**Hand-over after the visit to the pool-supplies distributor**

They want a suction pool cleaner: a head that lives on the floor and walls of a private pool, runs off the pool's own filter pump and sends the dirt to its filter. Their customers won't have anything electrical in the water. They expect to sell 60,000 heads a year, each with a short leader hose.

**What it works with**
- A filter pump giving 6.1 to 6.5 m³/h, with up to 0.3 bar of suction at the head.
- Ten 1 m lengths of standard 38 mm (1.5 in) pool hose. The cuff's socket tapers from 39.1 to 37.9 mm over about 24 mm. The hose must not wind itself up.
- Pools 1.2 to 3.0 m deep, tiled or lined, with a curve between floor and wall, and with ladders and steps.

**What it must do**
- Pick up dust, sand and algae, and find its own way about without steering.
- Come right way up by itself when it has rolled over.
- Stay within 700 mm long, 520 mm wide and 460 mm high, without the hose.
- Weigh no more than 2.0 kg dry, with the leader.
- Stand being hauled up by the hose or lifted by hand, 100 N each way, and knocks of 10 N against walls.
- Live in chlorinated water and full sun.
- Run 150 hours before any part needs changing. The owner changes wearing parts at the poolside, without tools.

**Who makes it**
An injection moulder with a small machine shop and hand assembly. It has no unscrewing cores, and there will be one mould per moulded piece, which must carry the whole volume.

## Design

**What the brief comes down to**

The only power is 6.1 m³/h, or 1.69 litres a second. It must move the head, hold it to a wall and carry sand. The loads are 100 N along the hose, 100 N on a handle, 10 N on whatever meets the wall, and 0.3 bar if the inlet blocks.

**1. Movement from the water, without gears**

A turbine could drive wheels. A 40 mm rotor in a 3 m/s stream turns at about 1,400 rpm; a 60 mm wheel travelling 3 m/min turns at 16. That is a 90:1 gear train in sandy water, with shafts that the owner can't service by hand. A hinged flap is simpler, but grit gets into its pin.

I choose a soft tube that the flow itself pinches shut and releases. Ten metres of hose with a 36 mm bore hold about 10 kg of water, moving at 1.7 m/s. Each check on that column jerks the head along.

**2. Making the tube beat**

The diaphragm is silicone, 150 mm long, with a 2 mm wall at its flattened waist. The waist is about 12.2 x 30 mm inside, some 335 mm², so the water runs at 5.06 m/s. The chamber round it takes its pressure through the ring gap from the inner pipe's top, where 515 mm² gives 3.29 m/s. Without losses the difference is ½ x 1000 x (5.06² - 3.29²) = 7.4 kPa. I estimate that 3 kPa shuts the waist. A waist of 430 mm² would get only 2.3 kPa and stay open.

The waist's edges are fully rounded, so they remain open as loops when the flats meet. The inlet flange is 5 mm thick and overlaps the chamber's mouth by 4.1 mm a side. A blocked inlet pulls on it with 0.03 MPa x 1,207 mm² = 36 N. That the soft flange stays seated under this isn't shown yet, and needs a pull test.

**3. A leaning tube, to stay under 460 mm**

The tube ends 474 mm from the point where it crosses the disc's axis, 44 mm above the floor. Upright, it would stand 518 mm high. At 60 degrees it would still reach about 464. At 43 degrees the whole head is 410 mm high, and 0.73 of each jerk lies along the floor.

**4. A small foot in a large soft skirt**

A rigid 470 mm plate on a floor curve of 300 mm radius would leave 235 - 300 x (√2 - 1) = 111 mm under its middle, and lose its suction. So the foot is small: a TPU pad on eight treads, 130 mm across. A loose TPU disc turns round it and bends over the curve. Its 36 fins rise 34 mm to ride over obstacles.

The sole's slots and the pad's two ports open about 1,180 mm², 3.5 times the waist. Water enters at about 1.4 m/s. The slots are 5.5 mm high, which limits what passes under the disc.

**5. Righting itself**

A lattice frame in ABS carries the tube between a handle above and a keel below. A 140 g steel block sits 94 mm under the tube's axis, and a 45 cm³ foam float 95 mm over it. With the air sealed in round it, the steel weighs about 1.0 N under water. Rolled on its side, the head gets (1.0 N x 0.094 + 0.44 N x 0.095) x cos 43° = 0.10 N m.

The swivel must turn more easily than that. The connector's flange seals where it bears, on a circle of about 42.2 mm. With the waist's dynamic head of 12.8 kPa on that, the thrust is 17.9 N. Straight on the HDPE bush, at a friction of 0.2 and a radius of 21 mm, the drag would be 0.08 N m. At a blocked 0.3 bar it would rise to 0.18 N m, and the head couldn't right itself while its inlet is blocked. So a PTFE washer, 1.5 mm thick, lies on the bush's top: at a friction of 0.1 the drag is 0.04 N m in flow, and 42 N x 0.1 x 0.021 m = 0.09 N m when blocked. That leaves only 0.01 N m, so the steel block must become longer, with its partition moved and the trim worked out again. The drag is to be measured with sand in the water, and righting tried from upside down too, where the moment is far less than on the side.

**6. A swivel that lives in chlorine and sand**

The ABS connector's flange turns between a PTFE washer on an HDPE bush, which take the suction, and an HDPE washer, which takes the hose's pull. Acetal would run well, but chlorine attacks it. Radial play is 0.3 to 0.4 mm and end play 0.7 mm in all. There is no lip seal: a little leakage does no harm, and a lip would drag. The cap is solvent-cemented to the hand nut, so the owner unscrews one closed unit.

**7. Meeting walls**

A free PP wheel, 322 mm across, rolls the hose end off walls and ladders. It reaches 17 mm further back than the connector's tip. Twelve fingers snap it into the connector's groove.

**8. Holding the tube together without screws**

- The chamber enters the frame's socket and locks by a quarter turn behind two 0.7 mm barbs. Its two lugs bear on about 68 mm², so 100 N gives 1.5 MPa. Tightening the nuts with 5 N m puts about 15 MPa on the stops; undoing them with as much puts over 20 MPa on the barbs, which has to be tried on mouldings.
- A union nut, the lock ring, clamps the outer pipe's keyed flange to the chamber.
- The hand nut clamps a split locator that holds the inner pipe. Without tools, the nut and locator come off, the pad is peeled away, and the inner pipe and diaphragm push out downward.

**How it is made**

- Frame: ABS, parted in the lattice's plane, with one slide down the tube and another under the foot. Flanges and webs are 2.6 mm.
- Chamber, outer pipe, connector: ABS in split halves, which form the outside threads, grooves and lugs; long drafted cores form the bores.
- Lock ring and hand nut: ABS. With no unscrewing cores, their threads are chased in plain moulded bores, and each has a 4 mm relief for the tool.
- Covers and cap: ABS, two-plate moulds.
- Pad and disc: TPU. The pad is stripped off its core; the disc fills through a film gate round its bore.
- Diaphragm: silicone, stripped off one long core, so that no joint line crosses the waist.
- Inner pipe, retaining ring, locator, wheel: PP. Bush and washer: HDPE.
- Weight: sawn steel bar, painted. Float: cut from closed-cell foam.
- Bought: leader hose, two EPDM O-rings, 46 x 2.5 and 38 x 2.5, and the PTFE washer, 44 x 40.4 x 1.5, stamped from sheet.

There are no cables. The only line is the hose.

**Order of assembly**

1. Weld a cover into one side of each frame pocket. Press in the weight, lay in the float, and weld the other covers.
2. Lower the chamber through the collar and turn it until it latches.
3. Fit the outer pipe with its O-ring, then the lock ring, then the upper O-ring.
4. Put the retaining ring on the diaphragm, push in the inner pipe, and feed both up through the foot.
5. Hold the inner pipe's top and spring on the locator.
6. Build the swivel in the hand nut, with the PTFE washer on the bush, cement the cap, check that it turns, and screw the unit on.
7. Stretch on pad and disc. Push on the wheel, then the hose.

**Check against the brief**

| Target | Verdict |
|---|---|
| Runs on 6.1 to 6.5 m³/h | To be tested. The beat depends on losses and hardness, so a tank test must settle the waist before its mould is finished |
| Floor and walls | To be tested on tiles and liner, over the curve, and at ladders and steps |
| Depth 1.2 to 3.0 m | To be tested; the flooded hose's lift shifts the trim with depth |
| Dust, sand, algae | To be tested. Nothing thicker than 5.5 mm passes under the disc, so acorns and thick twigs stay behind |
| Finds its own way | To be tested |
| Rights itself | To be tested, with a longer steel block; as drawn, 0.10 N m on its side, against a drag of 0.04 in flow and 0.09 when blocked, if the PTFE's friction stays at 0.1 in sandy water |
| 38 mm hose | Met: the connector tapers from 39.4 to 38.1 mm over 25 mm, about 0.2 mm tight in the cuff's 39.1 to 37.9 |
| Hose doesn't wind up | To be tested; the swivel turns endlessly, but drags more when blocked |
| 700 x 520 x 460 mm | Met: about 612 x 470 x 410 |
| 2.0 kg | Met on the estimate of 1.75 kg |
| 100 N on the hose | To be tested: the HDPE washer sees 0.3 MPa and the lugs 1.5, but the cuff's grip is estimated at only 100 to 200 N |
| 100 N on the handle | To be tested, for bending in the lattice |
| 10 N knock | To be tested on wheel and locator; the pipe's thread root sees about 0.9 MPa |
| Chlorine and sun | To be tested; UV-stabilised resins, no acetal |
| 150 hours | To be tested; the diaphragm decides it |
| No tools | To be tested: diaphragm, pad and disc need none, but the force to stretch the last two on by hand isn't known |
| No electricity in the water | Met |
| 60,000 a year, one mould per piece | To be tested on cycle times; chasing 120,000 threads a year is the price of having no unscrewing cores |

design.py (build123d, millimetres) builds the pieces and their assembly, and ends with product, the parts list, where each made piece names the folder of its shop programs. Its other words: bodies: what moves as one, the first standing still; joins: how the copies of a body hold; joints: a tree, each at 0 in the pose drawn; holds_by: the pair that keeps a setting, or hand, or load; flexible: thin and springy; order: each copy with the way it comes from, and how far; show: about six seconds of the product at work; limbs: a latch, tab or flap that bends as part of its piece; yearly: how many are made in a year; spec: the ratings, loads, sizes and flows of such a product; turn: leaves its place by turning. Part 1 of 2:

FILE: design.py
"""Suction-side diaphragm pool cleaner, 470 mm disc, with its leader hose."""

import functools
import math

from build123d import *


DRAFT = 1
SLIP = 0.2  # play a side between mouldings that slide together
RUN = 0.3  # play a side in the water-lubricated bearings

# The tube. A name that ends in _S is a station along it, from where it crosses the disc's axis.
LEAN, TUBE_Z = 43, 44
TUBE = Location((0, 0, TUBE_Z), (0, LEAN - 90, 0))
FLOOR = TUBE.inverse()
FOOT_S, SPOUT_S, NOSE_S, SOCKET_S = -45, 11, 16, 31
COLLAR_S, COLLAR_TOP_S = 177, 218
RING_S, PIPE_S, PIPE_TOP_S = 199, 215, 343  # foot of the lock ring, and flange and top of the outer pipe
NUT_S, CAP_S, HUB_S, CUFF_S = 322.5, 356.5, 378, 449

# Right-hand 60 degree threads of the lock ring and the hand nut: (pitch radius, first station, last station)
# The male ones are moulded in split halves. For want of cores that unscrew, the female ones are chased on the lathe
RING_THREAD, PIPE_THREAD = (28.4, 199.5, 211.5), (19.95, 328.5, 339)
PITCH, ENGAGE, FLANK_ANGLE, BACKLASH, TIP_PLAY = 3, 1.5, 30, 0.3, 0.25
RELIEF_L = 4  # groove behind each female thread
BORE_DRAFT = 0.6
FACE_DRAFT = 8  # of ring faces that split halves form

# Quarter-turn bayonet between the chamber's nose and the socket
BAYONET_S, BAYONET_T, NECK_R, LUG_R, LUG_ARC, WAY_ARC = 23, 3, 22.4, 23.8, 70, 76
STOP_W, STOP_L = 5, 6.5  # the stops take the torque of tightening ring and nut
BARB, BARB_L = 0.7, 6  # each lug rides up a ramp and drops behind a square barb, so the chamber can't turn back

# Frame: two I-section loops between a collar and a foot socket. Corners are (x, z, radius).
FLANGE = 2.6
FRAME_W, WEB = 30, 2.6
COLLAR_R, SOCKET_R, SOCKET_BLEND = 34, 27, 2
PLATE_Z, PLATE_T, PLATE_DRAFT = 37, 3.5, 0.6
PLATE = [(69.8, 0), (69.5, 29), (29, 69.5), (-29, 69.5), (-55, 53.5), (-56, 45), (-73, 34.5), (-73.4, 0)]  # its edge is under the pad's lip
HANDLE = [(-148, 203.5), (-114, 239.5, 26), (32, 183.5, 15), (86, 90, 17), (12, 44.5), (-14, 75.5),
          (39, 97, 9), (1.5, 162, 8), (-96.5, 200.5, 15), (-119, 176)]
KEEL = [(-172, 178.5), (-185, 164.5, 5), (-253, 167, 15), (-187.5, 53.5, 13), (-61, 51, 10), (-53, 30), (-11, 30),
        (-96, 81, 10), (-169, 84, 10), (-197.5, 133, 12), (-156.5, 137, 5), (-143, 151.5)]
CRESTS = [[(-98, 232), (36, 192.5, 22), (78, 101), (30.5, 182.5)], [(-233, 134), (-214, 89.5, 60), (-194, 66.5)]]
CREST_T = 3.4
WINDOWS = [
    [(-127, 216, 3), (-113, 231, 17), (-86.5, 220.5, 6), (-90.5, 205.5, 5), (-100, 205.5, 10), (-109, 198.5, 3)],
    [(-81.5, 218.5, 5.5), (-37, 201.5, 5.5), (-41.5, 187, 5.5), (-86, 204, 5.5)],
    [(-32, 199.5, 5.5), (19, 180, 4), (3.5, 169, 4), (-37, 185, 5.5)],
    [(39.5, 98.5, 6), (66, 114, 6), (78, 92.5, 8), (54, 78, 7)],
    [(13.5, 76, 4), (42, 88.5, 6), (48.5, 75, 6), (27, 62, 4)],
    [(-241, 160.5, 9), (-215, 159.5, 6), (-206.5, 144.5, 6), (-226, 134, 4)],
    [(-206, 159, 6), (-181, 158.5, 3), (-165.5, 142.5, 3), (-186, 141, 8), (-193.5, 134, 3)],
    [(-188, 60, 3.5), (-165, 77.5, 6), (-138.5, 76.5, 5), (-138.5, 59, 5)],
    [(-131.5, 76, 5), (-98.5, 75, 6), (-72, 58.5, 3.5), (-131.5, 59, 5)],
]
EJECTOR_PADS = [(-210, 157), (-192.5, 131), (-135, 76), (-135, 59.5), (-77, 60.5), (-84.5, 219), (-88.5, 204),
                (-34.5, 200.5), (-39.5, 186), (17.5, 180), (42, 91.5)]
EJECTOR_PAD_D, EJECTOR_PAD_H = 4, 0.4

# Trim pockets in the loops: (x, z, length, width). Each is shut by two white covers.
# The float stands over the tube and the weight hangs under it, so the head rights itself about the swivel.
# The weight is sized to offset the lift of the flooded hose, which would tip the head onto its nose.
POCKET_ANGLE = -60
FLOAT_POCKET, WEIGHT_POCKET = (35.5, 140.5, 65, 31.5), (-198.5, 104, 66, 25.5)
LEDGE, COVER_H, COVER_WALL, COVER_FACE, COVER_PLAY = 1.3, 5, 1.6, 2, 0.15
DIRECTOR_W, DIRECTOR_H = 0.6, 0.4  # energy director on each cover's rim; covers are drawn standing on it, before it melts and lets them down flush
WEIGHT_L, WEIGHT_W, WEIGHT_H, WEIGHT_DROP = 38.1, 19.05, 24.6, 10  # sawn from flat bar; it lies toward the pocket's lower end
CRUSH, CRUSH_RIB_T, PARTITION_T = 0.05, 1.2, 2  # ribs in the frame grip the weight, so that the beat puts no load on the covers
FLOAT_L, FLOAT_W = 61, 27.5

# Foot pad
PAD_R, PAD_WALL, PAD_TOP = 60, 2.3, 42.5
GUSSETS, GUSSET_T = 12, 2  # in the rim's groove, under the frame's plate
RIM_Z, HEEL_Z, RIM_ROUND, RIM_SEAM_Z, SEAM_DEPTH = 31, 33.5, 3, 34.5, 0.25
RIM = [(72, 30, 5), (30, 72, 5), (-30, 72, 5), (-58, 55, 5)]
HEEL = [(-40, 58, 4), (-76, 36, 5)]
OPENING = [(58, 24, 2), (24, 58, 2), (-23, 58, 2), (-65, 29, 2)]
SOLE_R, SOLE_H = 70, 8
TREAD_R, TREAD_INNER_R, TREAD_T = 65, 47, 5  # the sole stands on eight broad treads
WEAR_GROOVE_R, WEAR_GROOVE_W, WEAR_GROOVE_H = 61, 2.6, 4  # it cores the treads out under the wall, and shows their wear
SOLE_SLOTS, SLOT_W, REAR_SLOT_W, SLOT_H = 8, 18, 30, 5.5
TRACK_TOP, LIP_R, LIP_T = 13.2, 62.5, 2.5
TAB_W, TAB_T, TAB_Z, TAB_CROWN = 25, 2.8, 14, 1
PORT_Y, PORT_W, PORT_Z, PORT_H = 46, 11, 17.5, 11.5
DUCT_X, DUCT_W, DUCT_RIB, DUCT_RIB_T, DUCT_RIB_Z = -64, 64, 3, 2, (16, 20.5)

# Disc: a shallow cone that lies on the floor at its rim
DISC_R, DISC_T, HUB_RING_R, HUB_RING_T, DISC_PLAY = 235, 2.5, 75, 4.5, 0.5
WEB_Z = 9.3  # underside of the web at the hub ring
RAMP_R, RAMP_Z = 90, SLOT_H
FINS, FIN_T, FIN_ROOT_R, FIN_H, FIN_TIP = 36, 4, 179, 34, 4
VALLEY_R, TONGUE_R, TONGUE_W = 181, 210, 8
HOLE_GROUPS, HOLE_SPREAD, HOLE_D, HOLE_R = 6, 14.5, 6.5, (105, 131, 153)
VENT_D, VENT_R = 12, 90
DISC_TURN = 42

# Chamber and outer pipe
NOSE_R, BARREL_R, BARREL_TOP_R = 24, 28, 29.3
MOUTH_R, KNEE_BORE_R, TOP_BORE_R = 19.6, 24, 25.3
RELIEVED_R, LEAD_IN_L = 25.95, 2.5  # the O-ring clears the key notches, and meets the bore on an unbroken cone below them
KNEE_S, HEEL_PAD_S, SEAM_S = 70, 78, 88
PIPE_R = 21
PIPE_BORE_R, PIPE_TOP_BORE_R = 18.5, 17
PIPE_FLANGE_R, PIPE_FLANGE_T, SPIGOT_L, KEY_W, KEY_H = 27.4, 3, 14, 8, 3
CHAMBER_SEAL, CHAMBER_SEAL_S, GROOVE_W = (46, 2.5), 206.5, 3.3  # O-ring, bore x cord
NUT_SEAL, NUT_SEAL_S, NUT_MOUTH_R = (38, 2.5), 325.3, 21.05  # O-ring in the hand nut's mouth; its drag also keeps the nut from working loose
SQUEEZE = 0.2

# Lock ring, hand nut and swivel cap
GRIP_RIBS = 12
RING_R, RING_TOP_R, RING_L, RING_GAP = 33, 27, 42, 0.6
NUT_R, NUT_TIP_R, NUT_BAND = 26.5, 23, 4
CAP_R, CAP_RIB, CAP_L = 27, 0.8, 20.5
RING_WALL, SKIRT_R, CLAMP_RIB_T = 2.6, 31.7, 2.2
NUT_WEB_T, NUT_BORE_R, NUT_BOSS_R, NUT_BOSS_L, CEMENT_GAP = 2.5, 21.85, 24.5, 11, 0.05
CAP_LIP, CAP_NECK_R, CAP_NECK_L = 3, 25.1, 10

# Swivel: one closed unit that the hand nut takes off the pipe
WASHER_T, THRUST_R, THRUST_T = 2.5, 23.4, 3
PTFE_R, PTFE_BORE_R, PTFE_T = 22, 20.2, 1.5  # washer on the bush's top; its bore clears the fillet under the connector's flange
END_PLAY = 0.35  # on each side of the flange
WASHER_S = CAP_S + CAP_L - CAP_LIP - WASHER_T
CONNECTOR_S = WASHER_S - END_PLAY - THRUST_T
JOURNAL_R, JOURNAL_L = 19.2, 10

# Locator: a split ring in the inner pipe's groove, clamped on the outer pipe's top
LOCATOR_R, LOCATOR_T, LOCATOR_SLIT, LOCATOR_LUGS, LOCATOR_LUG_ARC = 18.9, 3, 2, 4, 24
LOCATOR_LEAD_IN = 2  # 45 degree cone behind the hand nut's relief, which lifts the locator back to the middle
THREAD_EXIT = 0.8  # chamfer on that relief's other wall, so that the thread ends without a feather edge
BUSH_S = PIPE_TOP_S + LOCATOR_T + NUT_WEB_T

# Hose connector: its taper takes the standard 38 mm (1.5 in) pool hose cuff
CONNECTOR_R = 20
CONNECTOR_TIP_R, CONNECTOR_BORE_R, CONNECTOR_TOP_S = 19.05, 16.4, 474
LATCH_DEPTH, LATCH_RAMP = 0.9, 35  # the deflector's groove; its ramp lets go at a firm pull
SERRATIONS_Z, SERRATION_H = (5, 11.5, 18), 0.3  # rings under the cuff

# Diaphragm. Waist rows: z, half thickness, half width.
# The chamber takes its pressure from the inner pipe's top, so the waist is well narrower than that pipe: only then does the flow suck it shut.
DIAPHRAGM_L, DIAPHRAGM_WALL, INLET_L, OUTLET_L = 150, 2, 21, 16
INLET_FLANGE_R, INLET_FLANGE_T, INLET_WALL = 23.7, 5, 4.5  # stout enough that a blocked pump can't draw the inlet into the chamber
DIAPHRAGM_S = NOSE_S - INLET_FLANGE_T
INLET_R, OUTLET_R, OUTLET_BEAD_R, OUTLET_GRIP = 19, 17.3, 18.8, 0.2
WAIST = [(INLET_L, INLET_R - 0.1, INLET_R - 0.1), (42, 14, 18.2), (68, 9.2, 17.2), (92, 8.3, 17), (113, 11, 17),
         (DIAPHRAGM_L - OUTLET_L, OUTLET_R - 0.1, OUTLET_R - 0.1)]
SEAL_RINGS_Z, SEAL_RING_R = (9, 13, 17), 20.1
OUTLET_RIBS, OUTLET_RIB_PITCH, OUTLET_RIB_T, OUTLET_RIB_Z, OUTLET_RIB_RAMP = 5, 5, 2.2, 104, 14
RETAINER_Z, RETAINER_L, RETAINER_T, RETAINER_GRIP = 141.5, 5, 2, 0.05
LIP_ROOT_Z, LIP_W, LIP_SWING = 42, 18, 6

# Inner pipe
INNER_R, INNER_BORE_R, INNER_WAIST_R, INNER_PLUG, INNER_TOP_S = 14.5, 12.8, 11.8, 14, 361
INNER_S = DIAPHRAGM_S + DIAPHRAGM_L - INNER_PLUG
INNER_BARB, RIDGE_H = 0.35, 0.9

# Deflector wheel. DISH: radius and height of the spokes' top.
HOOP_R, HOOP_W, HOOP_H, HOOP_Z, HOOP_WALL = 161, 11, 6, -16.5, 2.4
HUB_R, HUB_L, HUB_LIP, HUB_SLOTS, HUB_SLOT_Z = 27.5, 36, 3, 12, 18
SPOKES, SPOKE_T, SPOKE_RIB_T, HUB_WEB_R = 3, 3, 2.4, 36.5
RIB_ARCH = [(HUB_R - 1, 0.5), (42, 2.5, 40), (90, 0, 150), (142, -9.5)]  # lower edge of the rib under each spoke
DISH = [(26, 14.5), (98, 6), (152, -10.9)]
SPOKE = [(20, 30), (48, 19, 30), (88, 19, 12), (104, 10, 12), (146, 10, 12), (149.5, 24)]  # half a spoke in plan
DEFLECTOR_TURN = 98

HOSE_WALL, HOSE_ROOT_R, HOSE_R, HOSE_PITCH, HOSE_RIB_W = 1, 19, 22.3, 4.7, 3
CUFF_R, CUFF_L, CUFF_MOUTH_R, CUFF_CONE_L = 24.9, 30, 21.3, 14
CUFF_GRIP = 0.1  # the cuff's socket is tight on the whole taper, and its rings bite deeper
HOSE_BENT_RIBS, HOSE_BEND, HOSE_STRAIGHT_RIBS = 4, 17.5, 32
HOSE_BEND_R = HOSE_BENT_RIBS * HOSE_PITCH / math.radians(HOSE_BEND)
MALE_CUFF_L = 32


def on_tube(station, turn=0):
    return TUBE * Location((0, 0, station), (0, 0, turn))


def lean(length, angle=DRAFT):
    """What a drafted wall gives way over that length."""
    return length * math.tan(math.radians(angle))


def outline(corners, plane=Plane.XZ):
    """A polygon on a plane; a corner with a third number is rounded by it."""
    points = [c[:2] for c in corners]
    if sum(a[0] * b[1] - a[1] * b[0] for a, b in zip(points, points[1:] + points[:1])) < 0:
        points.reverse()
    with BuildSketch(plane, mode=Mode.PRIVATE) as sketch:
        Polygon(*points, align=None)
        for radius in sorted({c[2] for c in corners if len(c) == 3}):
            spots = [c[:2] for c in corners if c[2:] == (radius,)]
            fillet([v for v in sketch.vertices() if any(math.dist((v.X, v.Y), p) < 1e-4 for p in spots)], radius)
    return sketch.sketch


def plan(half, z):
    """A level outline from its half on the +y side."""
    return outline(half + [(c[0], -c[1], *c[2:]) for c in reversed(half) if c[1]], Plane.XY.offset(z))


def drafted(shape, height):
    """A level sketch drawn up, or down if height is negative, and narrowing by the draft."""
    with BuildPart(mode=Mode.PRIVATE) as prism:
        extrude(shape, abs(height), dir=(0, 0, height))
        sides = [f for f in prism.faces() if abs(f.normal_at().Z) < 0.5]
        draft(sides, Plane(shape.face().center(), z_dir=(0, 0, height)), DRAFT)
    return prism.part


def pocket_plane(pocket, out=0, side=1):
    """The plane of a trim pocket, out from the frame's middle on the near (1) or far (-1) side."""
    along = (math.cos(math.radians(POCKET_ANGLE)), 0, math.sin(math.radians(POCKET_ANGLE)))
    return Plane((pocket[0], -side * out, pocket[1]), x_dir=along, z_dir=(0, -side, 0))


def root_r(thread):
    """The core of a male thread."""
    return thread[0] - ENGAGE / 2 - TIP_PLAY


def major_r(thread):
    """The bottom of a female thread's groove."""
    return thread[0] + ENGAGE / 2 + TIP_PLAY


def nut_bore_r(thread, station):
    """The drafted bore in which a female thread is cut."""
    return thread[0] - ENGAGE / 2 + lean(thread[2] - station, BORE_DRAFT)


def make_turns(thread, station, width, tip, shift=0):
    """Turns of a thread's section, of that width on the pitch radius, for a piece whose origin is at that station."""
    r, first, last = thread
    half = [(x, width / 2 - lean(x - r, FLANK_ANGLE)) for x in (root_r(thread) - 0.1, tip)]
    with BuildPart() as turn:
        with BuildLine():
            Helix(PITCH, PITCH, r)
        sweep(outline(half + [(x, -h) for x, h in reversed(half)]), is_frenet=True)
    return [Location((0, 0, first - station + shift + k * PITCH), 90) * turn.part for k in range(-1, round((last - first) / PITCH + 0.1) + 1)]


def make_male_thread(thread, station):
    """Its lower flank bears on the tightened nut's thread; it runs out at both ends."""
    r, first, last = thread
    core, crest, low, high = root_r(thread) - 0.2, r + ENGAGE / 2, first - station, last - station
    with BuildPart() as ridges:
        add(make_turns(thread, station, (PITCH - BACKLASH) / 2, crest, -BACKLASH / 2))
        revolve(outline(to_axis([(core, low), (crest + 0.3, low + 1.8), (crest + 0.3, high - 0.8), (core, high + 1.2)])), Axis.Z, mode=Mode.INTERSECT)
    return ridges.part


def make_female_groove(thread, station):
    r, first, last = thread
    with BuildPart() as groove:
        add(make_turns(thread, station, (PITCH + BACKLASH) / 2, major_r(thread)))
        revolve(outline(to_axis([(r + PITCH, first - station - 2), (r + PITCH, last - station + 1)])), Axis.Z, mode=Mode.INTERSECT)
    return groove.part


def relief(thread):
    """Radius and stations of the groove that the threading tool runs out into."""
    return major_r(thread) + 0.05, thread[2], thread[2] + RELIEF_L


def make_relief(thread, station, lead_in=0):
    r, low, high = relief(thread)
    corners = [(r, low - station), (r, high - station)]
    if lead_in:
        corners = [(r - lead_in, low - THREAD_EXIT - station), *corners, (r - lead_in, high + lead_in - station)]
    with BuildPart() as groove:
        revolve(outline(to_axis(corners)), Axis.Z)
    return groove.part


def bayonet_face(r):
    """Station at which lugs and ledges bear on each other."""
    return BAYONET_S - lean(r - NECK_R, FACE_DRAFT)


def make_sectors(corners, start, arc):
    """Two opposite parts of a ring about Z, from its section."""
    with BuildPart() as sectors:
        for angle in (start, start + 180):
            revolve(outline(corners).rotate(Axis.Z, angle), Axis.Z, arc)
    return sectors.part


# Half sections of the frame's two bores
SEAT_R, LEDGE_R = LUG_R + SLIP, NECK_R + SLIP
TOP_BORE = [(LEDGE_R, bayonet_face(LEDGE_R)), (LEDGE_R + 0.05, BAYONET_S + BAYONET_T - 0.2), (SEAT_R + 0.05, BAYONET_S + BAYONET_T), (NOSE_R + SLIP, SOCKET_S),
            (NOSE_R + 1.7, COLLAR_S - 1), (BARREL_TOP_R + 0.1, COLLAR_S - 1), (BARREL_TOP_R + SLIP, COLLAR_S + 3), (SKIRT_R - 0.4, COLLAR_S + 6),
            (SKIRT_R + SLIP, COLLAR_TOP_S)]
FOOT_BORE = [(SEAT_R + 1.2, FOOT_S), (SEAT_R + 0.2, bayonet_face(SEAT_R + 0.2)), TOP_BORE[0]]


def make_bayonet_ways():
    """The gaps in the socket's ledge that let the lugs in."""
    low, high = BAYONET_S - 0.5, BAYONET_S + BAYONET_T + 0.5
    return make_sectors([(NECK_R, low), (SEAT_R - 0.05, low), (SEAT_R, high), (NECK_R, high)], -WAY_ARC / 2, WAY_ARC)


def to_axis(points):
    """Closes a half section along the axis."""
    return [(0, points[0][1]), *points, (0, points[-1][1])]


LEDGE_Y = FRAME_W / 2 - COVER_H
COVER_Y = LEDGE_Y + DIRECTOR_H


def make_cradle():
    """One half of the partition and the crush ribs round the weight, in its pocket's axes."""
    length, width, rise = WEIGHT_L / 2 - CRUSH, WEIGHT_W / 2 - CRUSH, LEDGE_Y - 1
    with BuildPart() as cradle:
        with BuildSketch(mode=Mode.PRIVATE) as partition:
            with Locations((WEIGHT_DROP - length - 1.5, 0)):
                Rectangle(PARTITION_T, WEIGHT_POCKET[3] - LEDGE, align=(Align.MAX, Align.CENTER))
        add(drafted(partition.sketch, rise + 0.5))
        ends = [Location((WEIGHT_DROP + side * length, y * WEIGHT_W / 4), 90 - 90 * side) for side in (1, -1) for y in (1, -1)]
        sides = [Location((WEIGHT_DROP + x * WEIGHT_L / 3, side * width), 90 * side) for side in (1, -1) for x in (1, -1)]
        rib = outline([(0, 0), (3, 0), (3, rise), (0.7, rise), (0, rise - 2)])
        for place in ends + sides:
            extrude(place * rib, CRUSH_RIB_T / 2, both=True)
    return cradle.part


def make_loops():
    """One half of handle and keel, lying flat: flanges round a pierced web."""
    half = FRAME_W / 2
    with BuildPart() as loops:
        for corners, pocket in ((HANDLE, FLOAT_POCKET), (KEEL, WEIGHT_POCKET)):
            add(drafted(outline(corners, Plane.XY), half))
            with BuildSketch(Plane.XY.offset(half), mode=Mode.PRIVATE) as bays:
                add(outline(corners, Plane.XY))
                offset(amount=-FLANGE)
                with Locations(Location(pocket[:2], POCKET_ANGLE)):
                    Rectangle(pocket[2] + 2 * FLANGE, pocket[3] + 2 * FLANGE + 1, mode=Mode.SUBTRACT)
            for bay in bays.sketch.faces():
                add(drafted(bay, WEB / 2 - half), mode=Mode.SUBTRACT)
            with BuildSketch(Plane.XY.offset(half), mode=Mode.PRIVATE) as recess:
                with Locations(Location(pocket[:2], POCKET_ANGLE)):
                    RectangleRounded(*pocket[2:], 1.2)
            add(drafted(recess.sketch, -COVER_H), mode=Mode.SUBTRACT)
        fillet(loops.edges().group_by(Axis.Z)[-1], 0.7)
        with BuildSketch():
            with Locations(*EJECTOR_PADS):
                Circle(EJECTOR_PAD_D / 2)
        extrude(amount=WEB / 2 + EJECTOR_PAD_H)
        with BuildSketch():
            add([outline(corners, Plane.XY) for corners in WINDOWS])
        extrude(amount=WEB, mode=Mode.SUBTRACT)
        with BuildSketch(Plane.XY.offset(LEDGE_Y), mode=Mode.PRIVATE) as rooms:
            for x, z, length, width in (WEIGHT_POCKET, FLOAT_POCKET):
                with Locations(Location((x, z), POCKET_ANGLE)):
                    RectangleRounded(length - 2 * LEDGE, width - 2 * LEDGE, 0.8)
        for room in rooms.sketch.faces():
            add(drafted(room, -LEDGE_Y), mode=Mode.SUBTRACT)
        add(Location(WEIGHT_POCKET[:2], POCKET_ANGLE) * make_cradle())
        for corners in CRESTS:
            extrude(outline(corners, Plane.XY), CREST_T / 2)
    return loops.part


def make_foot_plate():
    """The plate that the pad grips, thinner toward its sides."""
    wide = PLATE[2][1] + 1
    edge = PLATE_Z + PLATE_T - lean(wide, PLATE_DRAFT)
    with BuildPart() as plate:
        extrude(plan(PLATE, PLATE_Z), PLATE_T + 1)
        roof = [(-wide, PLATE_Z - 1), (wide, PLATE_Z - 1), (wide, edge), (0, PLATE_Z + PLATE_T), (-wide, edge)]
        extrude(outline(roof, Plane.YZ), 2 * wide, both=True, mode=Mode.INTERSECT)
    return plate.part


def make_socket():
    """The socket with the blend at its foot, which runs out in the plate."""
    level = Plane(FLOOR * Pos(0, 0, PLATE_Z + PLATE_T - 0.4))
    with BuildPart() as socket:
        revolve(outline(to_axis([(SOCKET_R + 0.6, FOOT_S), (SOCKET_R, SOCKET_S - 0.5, 1), (NOSE_R - 0.5, SOCKET_S)])), Axis.Z)
        split(bisect_by=level.offset(-1))
        with BuildSketch(level):
            Rectangle(4.4 * SOCKET_R, 2.4 * SOCKET_R)
        extrude(amount=-2)
        fillet(socket.edges(Select.NEW), SOCKET_BLEND)
    return socket.part


def make_frame():
    """Built along the tube, as its slides run."""
    with BuildPart() as frame:
        add(FLOOR * Rot(90, 0, 0) * make_loops())
        mirror(about=Plane.XZ)
        # collar and socket
        revolve(outline(to_axis([(BARREL_TOP_R, COLLAR_S - 0.6), (COLLAR_R, COLLAR_S, 0.8), (COLLAR_R, COLLAR_TOP_S, 0.8)])), Axis.Z)
        split(bisect_by=Plane(FLOOR * Pos(0, 0, PLATE_Z)))
        add(FLOOR * make_foot_plate())
        add(make_socket())
        # spout under the plate
        revolve(outline(to_axis([(SOCKET_R - 0.5, SPOUT_S), (SOCKET_R - 0.2, SPOUT_S + 12)])), Axis.Z)
        for bore in (TOP_BORE, FOOT_BORE):
            revolve(outline(to_axis(bore)), Axis.Z, mode=Mode.SUBTRACT)
        add(make_bayonet_ways(), mode=Mode.SUBTRACT)
        # under the ledge, each lug ends its quarter turn between a stop and a barb
        with BuildSketch(Plane.XY.offset(BAYONET_S + 1)):
            with PolarLocations(LEDGE_R + 0.1, 2, 90 - LUG_ARC / 2):
                Rectangle(2.5, STOP_W, align=(Align.MIN, Align.MAX))
            with PolarLocations(LUG_R, 2, 90 + LUG_ARC / 2):
                Polygon((-BARB - 0.1, 0.1), (1.5, 0.1), (1.5, BARB_L), (-0.1, BARB_L), (-BARB - 0.1, 1.2), align=None)
        extrude(amount=-STOP_L - 1, taper=DRAFT)
    return frame.part


def make_cover(pocket):
    """A shallow lid whose rim is welded to the pocket's ledge."""
    length, width = pocket[2] - 2 * COVER_PLAY, pocket[3] - 2 * COVER_PLAY
    with BuildPart() as cover:
        with BuildSketch(Plane.XY.offset(COVER_H)):
            RectangleRounded(length, width, 1.2)
        extrude(amount=-COVER_H, taper=DRAFT)
        fillet(cover.edges().group_by(Axis.Z)[-1], 0.5)
        with BuildSketch():
            RectangleRounded(length - 2 * COVER_WALL, width - 2 * COVER_WALL, 0.8)
        extrude(amount=COVER_H - COVER_FACE, taper=DRAFT, mode=Mode.SUBTRACT)
        # energy director
        with BuildSketch():
            RectangleRounded(length - LEDGE + DIRECTOR_W, width - LEDGE + DIRECTOR_W, 1)
            offset(amount=-DIRECTOR_W, mode=Mode.SUBTRACT)
        extrude(amount=-DIRECTOR_H, taper=FLANK_ANGLE)
    return cover.part


def make_weight_cover():
    """The weight is pressed down onto the two low ribs of the first cover; those of the second are crushed onto it as that is welded."""
    with BuildPart() as cover:
        add(make_cover(WEIGHT_POCKET))
        with Locations(*[(0, y * WEIGHT_W / 4, WEIGHT_H / 2 - LEDGE_Y) for y in (1, -1)]):
            Box(WEIGHT_L + 2 * WEIGHT_DROP, CRUSH_RIB_T / 2, COVER_FACE, align=(Align.CENTER, Align.CENTER, Align.MIN))
    return cover.part


def make_float_cover():
    return make_cover(FLOAT_POCKET)


def make_weight():
    with BuildPart() as weight:
        Box(WEIGHT_L, WEIGHT_W, WEIGHT_H)
    return weight.part


def make_float():
    with BuildPart() as block:
        Box(FLOAT_L, FLOAT_W, 2 * (COVER_Y + COVER_H - COVER_FACE))
    return block.part


def make_pad_room():
    """The inside of the foot pad: the groove for the frame's plate, the opening above it, mouth and rear duct."""
    inner, floor, lip = PAD_R - PAD_WALL, RIM_Z + PAD_WALL + 0.2, PAD_TOP - PAD_WALL
    with BuildPart() as room:
        extrude(plan(PLATE[:5] + [(-55, 0)], floor), lip - floor)
        extrude(plan(PLATE, HEEL_Z + PAD_WALL), lip - HEEL_Z - PAD_WALL)
        with BuildSketch(Plane.XY.offset(floor)):
            with PolarLocations(PAD_R + 8, GUSSETS, 180 / GUSSETS):
                Rectangle(24, GUSSET_T)
        extrude(amount=PLATE_Z - floor, mode=Mode.SUBTRACT)
        extrude(plan(OPENING, lip), PAD_WALL)
        revolve(outline(to_axis([(inner - 0.1, TREAD_T), (inner + 0.2, PLATE_Z + 1)])), Axis.Z)
        with BuildSketch(Plane.XY.offset(PLATE_Z + 1)):
            with Locations((DUCT_X + PAD_WALL, 0)):
                RectangleRounded(40, DUCT_W - 2 * PAD_WALL, 2, align=(Align.MIN, Align.CENTER))
        extrude(amount=DUCT_RIB_Z[0] + PAD_WALL - PLATE_Z - 1, taper=DRAFT)
    return room.part


def make_foot_pad():
    with BuildPart() as pad:
        # rim, with the thinner heel behind
        extrude(plan(RIM, RIM_Z), PAD_TOP - RIM_Z)
        fillet(pad.edges().filter_by(Plane.XY), RIM_ROUND)
        with BuildSketch(Plane.XY.offset(RIM_SEAM_Z)):
            Circle(2 * PAD_R)
            add(offset(plan(RIM, 0), -SEAM_DEPTH, mode=Mode.PRIVATE), mode=Mode.SUBTRACT)
        extrude(amount=2 * SEAM_DEPTH, mode=Mode.SUBTRACT)
        with BuildPart() as heel:
            extrude(plan(HEEL, HEEL_Z), PAD_TOP - HEEL_Z)
            fillet(heel.edges().filter_by(Plane.XY), RIM_ROUND - 1)
        # wall and sole; the disc runs between the sole and a lip
        revolve(outline(to_axis([(TREAD_R, 0), (SOLE_R, SOLE_H - 2), (SOLE_R, SOLE_H - 0.3), (PAD_R, SOLE_H),
                                 (PAD_R, TRACK_TOP - 0.1), (LIP_R, TRACK_TOP + 0.2), (LIP_R, TRACK_TOP + 1), (PAD_R, TRACK_TOP + LIP_T),
                                 (PAD_R, HEEL_Z + 1)])), Axis.Z)
        # side tabs keep the disc down
        for side in (1, -1):
            x, y = (TAB_W + 1) / 2, RIM[1][1] - 0.1
            tab = [(-x, y - TAB_CROWN - TAB_T, 1), (x, y - TAB_CROWN - TAB_T, 1), (x, y - TAB_CROWN, 1), (0, y), (-x, y - TAB_CROWN, 1)]
            add(drafted(outline([(u, side * v, *r) for u, v, *r in tab], Plane.XY.offset(RIM_Z + RIM_ROUND)), TAB_Z - RIM_Z - RIM_ROUND))
        # ribbed duct at the rear
        with BuildSketch(Plane.XY.offset(DUCT_RIB_Z[0] + 1)):
            with Locations((DUCT_X, 0)):
                RectangleRounded(30, DUCT_W, 3, align=(Align.MIN, Align.CENTER))
        extrude(amount=HEEL_Z - DUCT_RIB_Z[0])
        for z in DUCT_RIB_Z:
            with BuildSketch(Plane.XY.offset(z)):
                with Locations((DUCT_X - DUCT_RIB, 0)):
                    RectangleRounded(30, DUCT_W + 2 * DUCT_RIB, 3, align=(Align.MIN, Align.CENTER))
            extrude(amount=DUCT_RIB_T)
        add(make_pad_room(), mode=Mode.SUBTRACT)
        # the mouth, the side ports and the slots between the treads let the water in
        revolve(outline(to_axis([(TREAD_INNER_R + 2, 0), (TREAD_INNER_R + 0.1, 2), (TREAD_INNER_R, TREAD_T)])), Axis.Z, mode=Mode.SUBTRACT)
        with BuildSketch():
            Circle(WEAR_GROOVE_R + WEAR_GROOVE_W / 2)
            Circle(WEAR_GROOVE_R - WEAR_GROOVE_W / 2, mode=Mode.SUBTRACT)
        extrude(amount=WEAR_GROOVE_H, taper=2 * DRAFT, mode=Mode.SUBTRACT)
        with BuildSketch(Plane.YZ):
            with Locations((PORT_Y, PORT_Z + PORT_H / 2), (-PORT_Y, PORT_Z + PORT_H / 2)):
                RectangleRounded(PORT_W, PORT_H, 0.8)
        extrude(amount=-PAD_R, taper=-DRAFT, mode=Mode.SUBTRACT)
        for k in range(SOLE_SLOTS):
            w = (SLOT_W if k else REAR_SLOT_W) / 2
            slot = outline([(-w - 2, -1), (w + 2, -1), (w, SLOT_H, 1), (-w, SLOT_H, 1)], Plane.YZ)
            extrude(slot.rotate(Axis.Z, 180 + k * 360 / SOLE_SLOTS), SOLE_R, mode=Mode.SUBTRACT)
    return pad.part


def web_z(r):
    """Underside of the disc's web."""
    return WEB_Z * (TONGUE_R - r) / (TONGUE_R - HUB_RING_R)


def make_fin():
    """One fin: a straight back, a round tip and a bowed leading edge, thinner toward the top."""
    tip = Vector(DISC_R - FIN_TIP, FIN_H - FIN_TIP)
    back, front = (tip + Vector(FIN_TIP, 0).rotate(Axis.Z, a) for a in (120, -20))
    foot, root = (TONGUE_R - 0.5, DISC_T / 2), (FIN_ROOT_R - 2, web_z(FIN_ROOT_R) + DISC_T / 2)
    with BuildPart() as fin:
        with BuildSketch(Plane.XZ):
            with BuildLine():
                Polyline(back, root, foot)
                RadiusArc(foot, front, -70)
                RadiusArc(front, back, -FIN_TIP)
            make_face()
        extrude(amount=FIN_T, both=True)
        top = FIN_T / 2 - lean(FIN_H + 1)
        extrude(outline([(-FIN_T / 2, 0), (FIN_T / 2, 0), (top, FIN_H + 1), (-top, FIN_H + 1)], Plane.YZ), DISC_R + 1, mode=Mode.INTERSECT)
    return fin.part


def make_disc():
    bore, hub_z, step = PAD_R + DISC_PLAY, SOLE_H + RUN, 360 / FINS
    fin, edge = make_fin(), []
    for k in range(FINS):
        tongue = [(Vector(TONGUE_R - 0.1, -TONGUE_W / 2), 0, 3), (Vector(TONGUE_R - 0.1, TONGUE_W / 2), 0, 3), (Vector(VALLEY_R - 3, 0), step / 2, 3)]
        edge += [(*tuple(p.rotate(Axis.Z, k * step + a))[:2], r) for p, a, r in tongue]
    with BuildPart() as disc:
        revolve(outline([(bore, hub_z), (SOLE_R + 1.5, hub_z), (SOLE_R + 2, RAMP_Z), (SOLE_R + 3, RAMP_Z), (RAMP_R, web_z(RAMP_R)),
                         (TONGUE_R + 1, web_z(TONGUE_R + 1)), (TONGUE_R + 1, web_z(TONGUE_R + 1) + DISC_T), (HUB_RING_R, WEB_Z + DISC_T),
                         (HUB_RING_R - 0.5, hub_z + HUB_RING_T), (bore + 0.1, hub_z + HUB_RING_T)]), Axis.Z)
        extrude(outline(edge, Plane.XY.offset(-1)), FIN_H, mode=Mode.INTERSECT)
        with PolarLocations(0, FINS):
            add(fin)
        # holes keep a film of water under the disc
        with BuildSketch():
            for r in HOLE_R[:2]:
                for a in (-HOLE_SPREAD, 0, HOLE_SPREAD):
                    with PolarLocations(r, HOLE_GROUPS, a):
                        Circle(HOLE_D / 2)
            with PolarLocations(HOLE_R[2], HOLE_GROUPS):
                Circle(HOLE_D / 2)
            with PolarLocations(VENT_R, HOLE_GROUPS, 180 / HOLE_GROUPS):
                Circle(VENT_D / 2)
        extrude(amount=FIN_H, mode=Mode.SUBTRACT)
    return disc.part


CHAMBER_L = PIPE_S - NOSE_S
NOTCH_Z = CHAMBER_L - KEY_H - SLIP
CHAMBER_BORE = [(MOUTH_R, 0), (MOUTH_R + SLIP, INLET_L - 3), (KNEE_BORE_R, KNEE_S - NOSE_S, 100), (TOP_BORE_R, NOTCH_Z - 0.3 - LEAD_IN_L),
                (RELIEVED_R, NOTCH_Z - 0.3), (RELIEVED_R + 0.05, CHAMBER_L)]


def make_chamber():
    neck, barrel, root = BAYONET_S + BAYONET_T + 0.05 - NOSE_S, RING_S - 2 - NOSE_S, root_r(RING_THREAD)
    seam = SEAM_S - NOSE_S
    with BuildPart() as chamber:
        revolve(outline(to_axis([(NECK_R, 0), (NECK_R, neck), (LUG_R, neck + lean(LUG_R - NECK_R, FACE_DRAFT)), (NOSE_R, SOCKET_S - NOSE_S + 1), (BARREL_R, KNEE_S - NOSE_S, 100),
                                 (BARREL_R + 0.3, seam), (BARREL_R + 0.05, seam + 0.1),
                                 (BARREL_TOP_R, barrel), (root, barrel + 1), (root, CHAMBER_L),
                                 (TOP_BORE_R, CHAMBER_L - lean(root - TOP_BORE_R, FACE_DRAFT))])), Axis.Z)
        # bayonet lugs
        lug = [(NECK_R - 1, 0), (LUG_R - 0.5, 0), (LUG_R, 0.5), *[(r, bayonet_face(r) - NOSE_S) for r in (LUG_R, NECK_R - 1)]]
        add(make_sectors(lug, 90 - LUG_ARC / 2, LUG_ARC))
        # low pad on the underside, toward the keel; it ends at the seam round the barrel
        with Locations((-2, 0, HEEL_PAD_S - NOSE_S)):
            Cylinder(BARREL_R - 0.9, SEAM_S - HEEL_PAD_S - 0.1, align=(Align.CENTER, Align.CENTER, Align.MIN))
        add(make_male_thread(RING_THREAD, NOSE_S))
        revolve(outline(to_axis(CHAMBER_BORE)), Axis.Z, mode=Mode.SUBTRACT)
        # notches for the outer pipe's keys
        with Locations((root, 0, CHAMBER_L), (-root, 0, CHAMBER_L)):
            Box(10, KEY_W + 2 * SLIP, 2 * (CHAMBER_L - NOTCH_Z), mode=Mode.SUBTRACT)
    return chamber.part


PIPE_L = PIPE_TOP_S - PIPE_S
PIPE_BORE = [(21.2, -SPIGOT_L), (21, 1.5), (PIPE_BORE_R, 8, 2), (PIPE_TOP_BORE_R, PIPE_L)]


def seal_groove(seal, station, land, bore):
    """Corners of an O-ring's groove in the outer pipe, between lands of that radius, for that bore."""
    root, z = bore - (1 - SQUEEZE) * seal[1], station - PIPE_S
    low, high, flank = z - GROOVE_W / 2, z + GROOVE_W / 2, lean(land - root, FACE_DRAFT)
    return [(land, low - flank), (root, low, 0.6), (root, high, 0.6), (land, high + flank)]


def make_outer_pipe():
    spigot, neck, land, core = TOP_BORE_R - RUN, PIPE_R + 2.5, NUT_MOUTH_R - 0.25, root_r(PIPE_THREAD)
    collar = PIPE_THREAD[1] - 0.4 - PIPE_S
    with BuildPart() as pipe:
        revolve(outline(to_axis([
            # spigot with its O-ring groove
            (spigot - 0.8, -SPIGOT_L), (spigot, 1.5 - SPIGOT_L), *seal_groove(CHAMBER_SEAL, CHAMBER_SEAL_S, spigot, TOP_BORE_R - 0.05),
            # flange, clamped between chamber and lock ring
            (spigot, -lean(PIPE_FLANGE_R - spigot, FACE_DRAFT), 0.6), (PIPE_FLANGE_R, 0), (PIPE_FLANGE_R, PIPE_FLANGE_T),
            (neck, PIPE_FLANGE_T + lean(PIPE_FLANGE_R - neck, FACE_DRAFT), 2), (PIPE_R + 0.2, 8.5, 2),
            # O-ring groove and thread for the hand nut
            *seal_groove(NUT_SEAL, NUT_SEAL_S, land, NUT_MOUTH_R), (land, collar - lean(land - core, FACE_DRAFT)), (core, collar),
            (core, PIPE_L - 0.3), (core - 0.3, PIPE_L)])), Axis.Z)
        # a key under each side of the flange
        with Locations((0, 0, -KEY_H)):
            Box(2 * PIPE_FLANGE_R - 0.8, KEY_W, KEY_H + 1, align=(Align.CENTER, Align.CENTER, Align.MIN))
        add(make_male_thread(PIPE_THREAD, PIPE_S))
        revolve(outline(to_axis(PIPE_BORE)), Axis.Z, mode=Mode.SUBTRACT)
    return pipe.part


def make_grip_rib(low, high):
    """A rib on a cone, between two sections: (z, radius of its crest, width)."""
    with BuildPart() as rib:
        for z, r, w in (low, high):
            with BuildSketch(Plane.XY.offset(z)):
                Polygon((r - 2.2, -w / 2 - 0.6), (r, -w / 2), (r, w / 2), (r - 2.2, w / 2 + 0.6), align=None)
        loft(ruled=True)
    return rib.part


RING_BAND_Z, RING_SHOULDER_Z = COLLAR_TOP_S + RING_GAP - RING_S, PIPE_S + PIPE_FLANGE_T - RING_S
RING_BORE = [(nut_bore_r(RING_THREAD, RING_S) + 0.8, 0), (nut_bore_r(RING_THREAD, RING_S + 0.8), 0.8), (nut_bore_r(RING_THREAD, RING_S + RING_BAND_Z + 5), RING_BAND_Z + 5),
             (RING_TOP_R - RING_WALL, RING_L - 2.5, 1), (PIPE_R + 0.5, RING_L - 2.5), (PIPE_R + 0.45, RING_L)]


def make_lock_ring_blank():
    band, foot = RING_BAND_Z + 3, PIPE_R + 3.5
    with BuildPart() as ring:
        revolve(outline(to_axis([(SKIRT_R - lean(RING_BAND_Z), 0, 0.5), (SKIRT_R, RING_BAND_Z), (RING_R, RING_BAND_Z), (RING_R, band, 0.6), (RING_R - 2, band),
                                 (RING_TOP_R - 0.5, RING_L, 1)])), Axis.Z)
        with PolarLocations(0, GRIP_RIBS):
            add(make_grip_rib((band - 1, RING_R - 0.6, 5), (RING_L - 0.8, RING_TOP_R + 0.6, 1.2)))
        revolve(outline(to_axis(RING_BORE)), Axis.Z, mode=Mode.SUBTRACT)
        # the ends of the ribs inside the cone bear on the pipe's flange
        seat = [(r, RING_SHOULDER_Z + lean(PIPE_FLANGE_R - r, FACE_DRAFT)) for r in (foot, PIPE_FLANGE_R + 1)]
        with BuildPart(mode=Mode.PRIVATE) as rib:
            extrude(outline([*seat, (RING_TOP_R - 1.5, RING_L - 2), (foot - 0.5, RING_L - 2)]), CLAMP_RIB_T, both=True)
            w = CLAMP_RIB_T / 2
            extrude(outline([(lean(RING_L, BORE_DRAFT) - w, 0), (w - lean(RING_L, BORE_DRAFT), 0), (w, RING_L), (-w, RING_L)], Plane.YZ), RING_R, mode=Mode.INTERSECT)
        with PolarLocations(0, GRIP_RIBS, 180 / GRIP_RIBS):
            add(rib.part)
    return ring.part


def make_lock_ring():
    """A union nut: it clamps the outer pipe's flange to the chamber, and its skirt centres both in the collar."""
    with BuildPart() as ring:
        add(make_lock_ring_blank())
        add(make_relief(RING_THREAD, RING_S), mode=Mode.SUBTRACT)
        add(make_female_groove(RING_THREAD, RING_S), mode=Mode.SUBTRACT)
    return ring.part


NUT_L, NUT_MOUTH_L, NUT_WEB_Z = CAP_S - NUT_S, PIPE_THREAD[1] - NUT_S, PIPE_TOP_S + LOCATOR_T - NUT_S
NUT_BORE = [(NUT_MOUTH_R + 0.5, 0), (NUT_MOUTH_R + 0.04, 1.2), (NUT_MOUTH_R - 0.04, NUT_MOUTH_L), (nut_bore_r(PIPE_THREAD, PIPE_THREAD[1]), NUT_MOUTH_L + 0.6),
            (nut_bore_r(PIPE_THREAD, NUT_S + NUT_WEB_Z), NUT_WEB_Z), (PIPE_TOP_BORE_R + 0.3, NUT_WEB_Z), (PIPE_TOP_BORE_R + 0.2, BUSH_S - NUT_S),
            (NUT_BORE_R, BUSH_S - NUT_S, 0.4), (NUT_BORE_R + 0.35, NUT_L + NUT_BOSS_L)]


def make_hand_nut_blank():
    band, top = NUT_L - NUT_BAND, NUT_BOSS_R - lean(NUT_BOSS_L)
    with BuildPart() as nut:
        revolve(outline(to_axis([(NUT_TIP_R, 0, 0.6), (NUT_TIP_R + 0.9, 7), (NUT_R - 1.6, band), (NUT_R, band, 0.5), (NUT_R, NUT_L), (NUT_BOSS_R, NUT_L),
                                 (top, NUT_L + NUT_BOSS_L, 0.5)])), Axis.Z)
        with PolarLocations(0, GRIP_RIBS):
            add(make_grip_rib((5, NUT_TIP_R + 0.4, 4.5), (band + 1, NUT_R - 0.5, 6)))
        revolve(outline(to_axis(NUT_BORE)), Axis.Z, mode=Mode.SUBTRACT)
    return nut.part


def make_hand_nut():
    """Its web clamps the locator on the outer pipe, and its bore keeps the locator shut."""
    with BuildPart() as nut:
        add(make_hand_nut_blank())
        add(make_relief(PIPE_THREAD, NUT_S, LOCATOR_LEAD_IN), mode=Mode.SUBTRACT)
        add(make_female_groove(PIPE_THREAD, NUT_S), mode=Mode.SUBTRACT)
    return nut.part


def make_swivel_cap():
    """Its socket is cemented on the hand nut's boss; its lip keeps the connector in; the deflector's hub runs on its neck."""
    lip, bore, top, mouth = CAP_L - CAP_LIP, CONNECTOR_R + 2 * RUN, CAP_L + CAP_NECK_L, NUT_BOSS_R + CEMENT_GAP
    with BuildPart() as cap:
        revolve(outline([(mouth + 0.4, 0), (NUT_R - 0.2, 0), (CAP_R - 0.3, 0.4), (CAP_R, lip), (CAP_R + CAP_RIB, lip + 0.3),
                         (CAP_R + CAP_RIB, CAP_L, 0.6), (CAP_NECK_R, CAP_L), (CAP_NECK_R - 0.15, top, 0.8), (CAP_NECK_R - 2, top), (CAP_NECK_R - 2.2, CAP_L, 0.8),
                         (bore + 0.05, CAP_L), (bore, lip), (THRUST_R + RUN, lip), (THRUST_R + 0.4, NUT_BOSS_L + 1.2),
                         (mouth - lean(NUT_BOSS_L + 0.3), NUT_BOSS_L + 0.3), (mouth - lean(0.5), 0.5)]), Axis.Z)
        with PolarLocations(0, GRIP_RIBS, 180 / GRIP_RIBS):
            add(make_grip_rib((2, CAP_R + CAP_RIB - 0.5, 3.4), (lip + 1, CAP_R + CAP_RIB - 0.1, 4.2)))
    return cap.part


WASHER_R = THRUST_R + SLIP


def make_thrust_washer():
    """The swivel's upper bearing: its coned face takes the pull of the hose, and its bore the bending."""
    bore = CONNECTOR_R + RUN
    with BuildPart() as washer:
        revolve(outline([(bore + 0.4, lean(THRUST_R - bore - 0.4, FACE_DRAFT)), (THRUST_R, 0), (WASHER_R, 0), (WASHER_R, WASHER_T), (bore, WASHER_T), (bore, 0.9)]), Axis.Z)
    return washer.part


BUSH_L = CONNECTOR_S - END_PLAY - PTFE_T - BUSH_S


def make_swivel_bush():
    """The swivel's lower bearing: its top carries the PTFE washer, and its bore takes the bending."""
    bore, r = JOURNAL_R + RUN, NUT_BORE_R - 0.1
    with BuildPart() as bush:
        revolve(outline([(bore - 0.15, 0), (r - 0.5, 0), (r, 0.5), (r + 0.33, BUSH_L), (bore + 0.5, BUSH_L), (bore + 0.05, BUSH_L - 0.5)]), Axis.Z)
    return bush.part


def make_ptfe_washer():
    """It lies on the bush in the hand nut's bore, and takes the suction with little drag."""
    with BuildPart() as washer:
        revolve(outline([(PTFE_BORE_R, 0), (PTFE_R, 0), (PTFE_R, PTFE_T), (PTFE_BORE_R, PTFE_T)]), Axis.Z)
    return washer.part


def make_locator():
    """It springs open over the inner pipe's top ridge at a finger's push. Its lugs hold the pipe both ways, and leave the ring gap open."""
    tip = INNER_R + 0.1
    with BuildPart() as locator:
        with BuildSketch():
            Circle(LOCATOR_R)
            Circle(PIPE_TOP_BORE_R, mode=Mode.SUBTRACT)
            Rectangle(2 * LOCATOR_R, LOCATOR_SLIT, align=(Align.MAX, Align.CENTER), mode=Mode.SUBTRACT)
        extrude(amount=LOCATOR_T)
        lug = outline([(tip + 0.2, 0), (PIPE_TOP_BORE_R + 1, 0), (PIPE_TOP_BORE_R + 1, LOCATOR_T), (tip, LOCATOR_T), (tip, 0.3)])
        for k in range(LOCATOR_LUGS):
            revolve(lug.rotate(Axis.Z, (k + 0.5) * 360 / LOCATOR_LUGS - LOCATOR_LUG_ARC / 2), Axis.Z, LOCATOR_LUG_ARC)
    return locator.part


CONNECTOR_L = CONNECTOR_TOP_S - CONNECTOR_S
CONNECTOR_BORE = [(CONNECTOR_BORE_R + 0.6, -JOURNAL_L), (CONNECTOR_BORE_R, 45), (CONNECTOR_BORE_R + 0.6, CONNECTOR_L)]


def taper_r(z):
    """The connector's taper, z above the cuff's mouth."""
    return CONNECTOR_R - RUN - (CONNECTOR_R - RUN - CONNECTOR_TIP_R) * z / (CONNECTOR_TOP_S - CUFF_S)


def make_hose_connector():
    r, latch = CONNECTOR_R, HUB_S + HUB_L - CONNECTOR_S
    low, high = latch - HUB_LIP - RUN, latch + 0.05 - lean(RUN, 90 - LATCH_RAMP)
    with BuildPart() as connector:
        revolve(outline(to_axis([
            (JOURNAL_R - 0.6, -JOURNAL_L), (JOURNAL_R - 0.1, 1 - JOURNAL_L), (JOURNAL_R, 0, 0.8), (THRUST_R, 0), (THRUST_R, THRUST_T),
            (r, THRUST_T + lean(THRUST_R - r, FACE_DRAFT), 0.7),
            # latch groove for the deflector, and the taper for the hose
            (r, low - RUN), (r - LATCH_DEPTH, low, 0.5), (r - LATCH_DEPTH, high, 0.5), (r, high + lean(LATCH_DEPTH, 90 - LATCH_RAMP)),
            (r - RUN, CUFF_S - CONNECTOR_S), (CONNECTOR_TIP_R, CONNECTOR_L, 1)])), Axis.Z)
        for z in SERRATIONS_Z:
            root = taper_r(z)
            ring = [(root - 0.5, z - 0.5), (root + SERRATION_H, z), (root + SERRATION_H, z + 0.6), (root - 0.5, z + 4.5)]
            revolve(outline(ring, Plane.XZ.shift_origin((0, 0, CUFF_S - CONNECTOR_S))), Axis.Z)
        revolve(outline(to_axis(CONNECTOR_BORE)), Axis.Z, mode=Mode.SUBTRACT)
    return connector.part


INNER_L = INNER_TOP_S - INNER_S
INNER_BORE = [(INNER_BORE_R, 0), (INNER_WAIST_R, INNER_L / 2), (INNER_BORE_R, INNER_L)]


def make_inner_pipe():
    r, crest, flank = INNER_R, INNER_R + RIDGE_H, lean(RIDGE_H, FACE_DRAFT)
    low, high = PIPE_TOP_S - 0.05 - INNER_S, PIPE_TOP_S + LOCATOR_T + 0.05 - INNER_S
    with BuildPart() as pipe:
        revolve(outline(to_axis([
            # rounded barb and stop ridge for the diaphragm
            (r - 0.5, 0), (r + INNER_BARB, 3.5, 1), (r, 4.3), (r, INNER_PLUG), (r + 2, INNER_PLUG + lean(2, FACE_DRAFT)), (r + 2, INNER_PLUG + 1.5), (r, INNER_PLUG + 3),
            # the locator's groove between two ridges; the upper one has a lead-in, and above it the pipe can be gripped
            (r, low - 3), (crest, low - 1), (crest, low - flank), (r, low), (r, high), (crest, high + flank), (crest, high + 1), (r, high + 4),
            (r, INNER_L - 0.5), (r - 0.4, INNER_L)])), Axis.Z)
        revolve(outline(to_axis(INNER_BORE)), Axis.Z, mode=Mode.SUBTRACT)
    return pipe.part


def make_waist(walls):
    """Flat sides between full round edges, which stay open as loops when the flats meet; inset by a wall for each row."""
    with BuildPart() as waist:
        for (z, thick, wide), inset in zip(WAIST, walls):
            with BuildSketch(Plane.XY.offset(z)):
                RectangleRounded(2 * (thick - inset), 2 * (wide - inset), thick - inset - 0.15)
        loft()
    return waist.part


@functools.cache
def make_diaphragm_bore():
    inlet, outlet = INLET_R - INLET_WALL, INNER_R - OUTLET_GRIP
    with BuildPart() as bore:
        add(make_waist([INLET_WALL] + [DIAPHRAGM_WALL] * (len(WAIST) - 2) + [OUTLET_R - outlet + 0.1]))
        revolve(outline(to_axis([(inlet + 3, 0), (inlet + 0.3, INLET_FLANGE_T, 4), (inlet + 0.1, INLET_L)])), Axis.Z)
        revolve(outline(to_axis([(outlet, DIAPHRAGM_L - OUTLET_L), (outlet, DIAPHRAGM_L - 1), (outlet + 0.5, DIAPHRAGM_L)])), Axis.Z)
    return bore.part


def make_diaphragm():
    """A soft tube whose flat waist the flow sucks shut; the ribs keep its outlet round."""
    start, top = DIAPHRAGM_L - OUTLET_L, RETAINER_Z + RETAINER_L
    rings = [p for z in SEAL_RINGS_Z for p in ((INLET_R + 0.2, z - 1.2), (SEAL_RING_R, z - 0.4), (SEAL_RING_R, z + 0.2), (INLET_R + 0.2, z + 1.6))]
    with BuildPart() as diaphragm:
        add(make_waist([0] * len(WAIST)))
        revolve(outline(to_axis([(INLET_FLANGE_R, 0, 1), (INLET_FLANGE_R, INLET_FLANGE_T), (INLET_R + 0.2, INLET_FLANGE_T),
                                 *rings, (INLET_R + 0.2, INLET_L)])), Axis.Z)
        revolve(outline(to_axis([(OUTLET_R + 0.2, start), (OUTLET_R + 0.2, RETAINER_Z - 3.5), (OUTLET_BEAD_R, RETAINER_Z - 2), (OUTLET_BEAD_R, RETAINER_Z),
                                 (OUTLET_R, RETAINER_Z), (OUTLET_R, top), (OUTLET_BEAD_R - 0.6, top), (OUTLET_BEAD_R - 0.6, DIAPHRAGM_L, 1)])), Axis.Z)
        for k in range(OUTLET_RIBS):
            y = (k - OUTLET_RIBS // 2) * OUTLET_RIB_PITCH
            x = math.sqrt((OUTLET_R - 0.3) ** 2 - (abs(y) + OUTLET_RIB_T / 2) ** 2)
            rib = [(8, OUTLET_RIB_Z), (x, OUTLET_RIB_Z + OUTLET_RIB_RAMP, 6), (x, start + 1)]
            extrude(outline(rib + [(-p[0], *p[1:]) for p in reversed(rib)], Plane.XZ.offset(y)), OUTLET_RIB_T / 2, both=True)
        add(make_diaphragm_bore(), mode=Mode.SUBTRACT)
    return diaphragm.part


def make_retaining_ring():
    """It squeezes the diaphragm's outlet by 8% on the pipe's shank, and by 20% as the barb passes."""
    bore = OUTLET_R - RETAINER_GRIP
    with BuildPart() as ring:
        revolve(outline([(bore + 0.04, 0), (bore + RETAINER_T, 0), (bore + RETAINER_T - 0.1, RETAINER_L, 0.5), (bore - 0.02, RETAINER_L)]), Axis.Z)
    return ring.part


def make_o_ring(bore, cord):
    with BuildPart() as ring:
        Torus((bore + cord) / 2, cord / 2)
    return ring.part


LATCH_R = CONNECTOR_R - LATCH_DEPTH + RUN
HUB_BORE = [(CAP_NECK_R + 0.4, 0), (CAP_NECK_R + 0.05, HUB_L - HUB_LIP), (LATCH_R + 0.8, HUB_L - HUB_LIP), (LATCH_R, HUB_L - HUB_LIP + 1.2)]


def make_deflector():
    inner, top = HOOP_R - HOOP_W, HOOP_Z + HOOP_H
    with BuildPart() as wheel:
        # dished spokes
        with BuildSketch(Plane.XZ):
            with BuildLine():
                under = [(r, z - SPOKE_T) for r, z in DISH]
                ThreePointArc(*DISH)
                ThreePointArc(*under)
                Line(DISH[0], under[0])
                Line(DISH[-1], under[-1])
            make_face()
        revolve(axis=Axis.Z)
        with BuildSketch(Plane.XY.offset(HOOP_Z)):
            with PolarLocations(0, SPOKES):
                add(plan(SPOKE + [(HOOP_R, SPOKE[-1][1])], 0))
            Circle(HUB_WEB_R)
        extrude(amount=HUB_L, mode=Mode.INTERSECT)
        # a rib under each spoke
        for k in range(SPOKES):
            rib = [*RIB_ARCH, (RIB_ARCH[-1][0], -8.5), (DISH[1][0] + 22, -1.5), (DISH[1][0], DISH[1][1] - 2), (66, 9.3), (HUB_R - 1, 12.5)]
            with BuildPart(mode=Mode.PRIVATE) as blade:
                extrude(outline(rib), SPOKE_RIB_T, both=True)
                w = SPOKE_RIB_T / 2
                low, high = RIB_ARCH[-1][1] - 1, DISH[0][1]
                extrude(outline([(lean(high - low) - w, low), (w - lean(high - low), low), (w, high), (-w, high)], Plane.YZ), HOOP_R, mode=Mode.INTERSECT)
            add(blade.part.rotate(Axis.Z, k * 360 / SPOKES))
        # hoop, a channel open below
        revolve(outline([(inner, HOOP_Z), (inner + 0.2, top, 2), (HOOP_R - 0.4, top - 0.5, 4), (HOOP_R, HOOP_Z)]), Axis.Z)
        revolve(outline([(inner + HOOP_WALL, HOOP_Z), (inner + HOOP_WALL + 0.2, top - HOOP_WALL, 1), (HOOP_R - HOOP_WALL - 0.5, top - HOOP_WALL - 0.3, 2),
                         (HOOP_R - HOOP_WALL, HOOP_Z)]), Axis.Z, mode=Mode.SUBTRACT)
        # hub: its fingers snap into the connector's groove
        revolve(outline([*HUB_BORE, (LATCH_R, HUB_L), (HUB_R - 0.3, HUB_L, 2.5), (HUB_R + 0.1, DISH[0][1] - SPOKE_T / 2), (HUB_R - 0.2, 0)]), Axis.Z)
        slot = outline([(-0.6, HUB_SLOT_Z), (0.6, HUB_SLOT_Z), (1.2, HUB_L + 1), (-1.2, HUB_L + 1)], Plane.YZ)
        for k in range(HUB_SLOTS):
            extrude(slot.rotate(Axis.Z, k * 360 / HUB_SLOTS), HUB_R + 1, mode=Mode.SUBTRACT)
    return wheel.part


def bent(angle):
    """The hose's middle after so many degrees of its bend."""
    return Location((HOSE_BEND_R, 0, CUFF_L), (0, angle, 0)) * Pos(-HOSE_BEND_R, 0, 0)
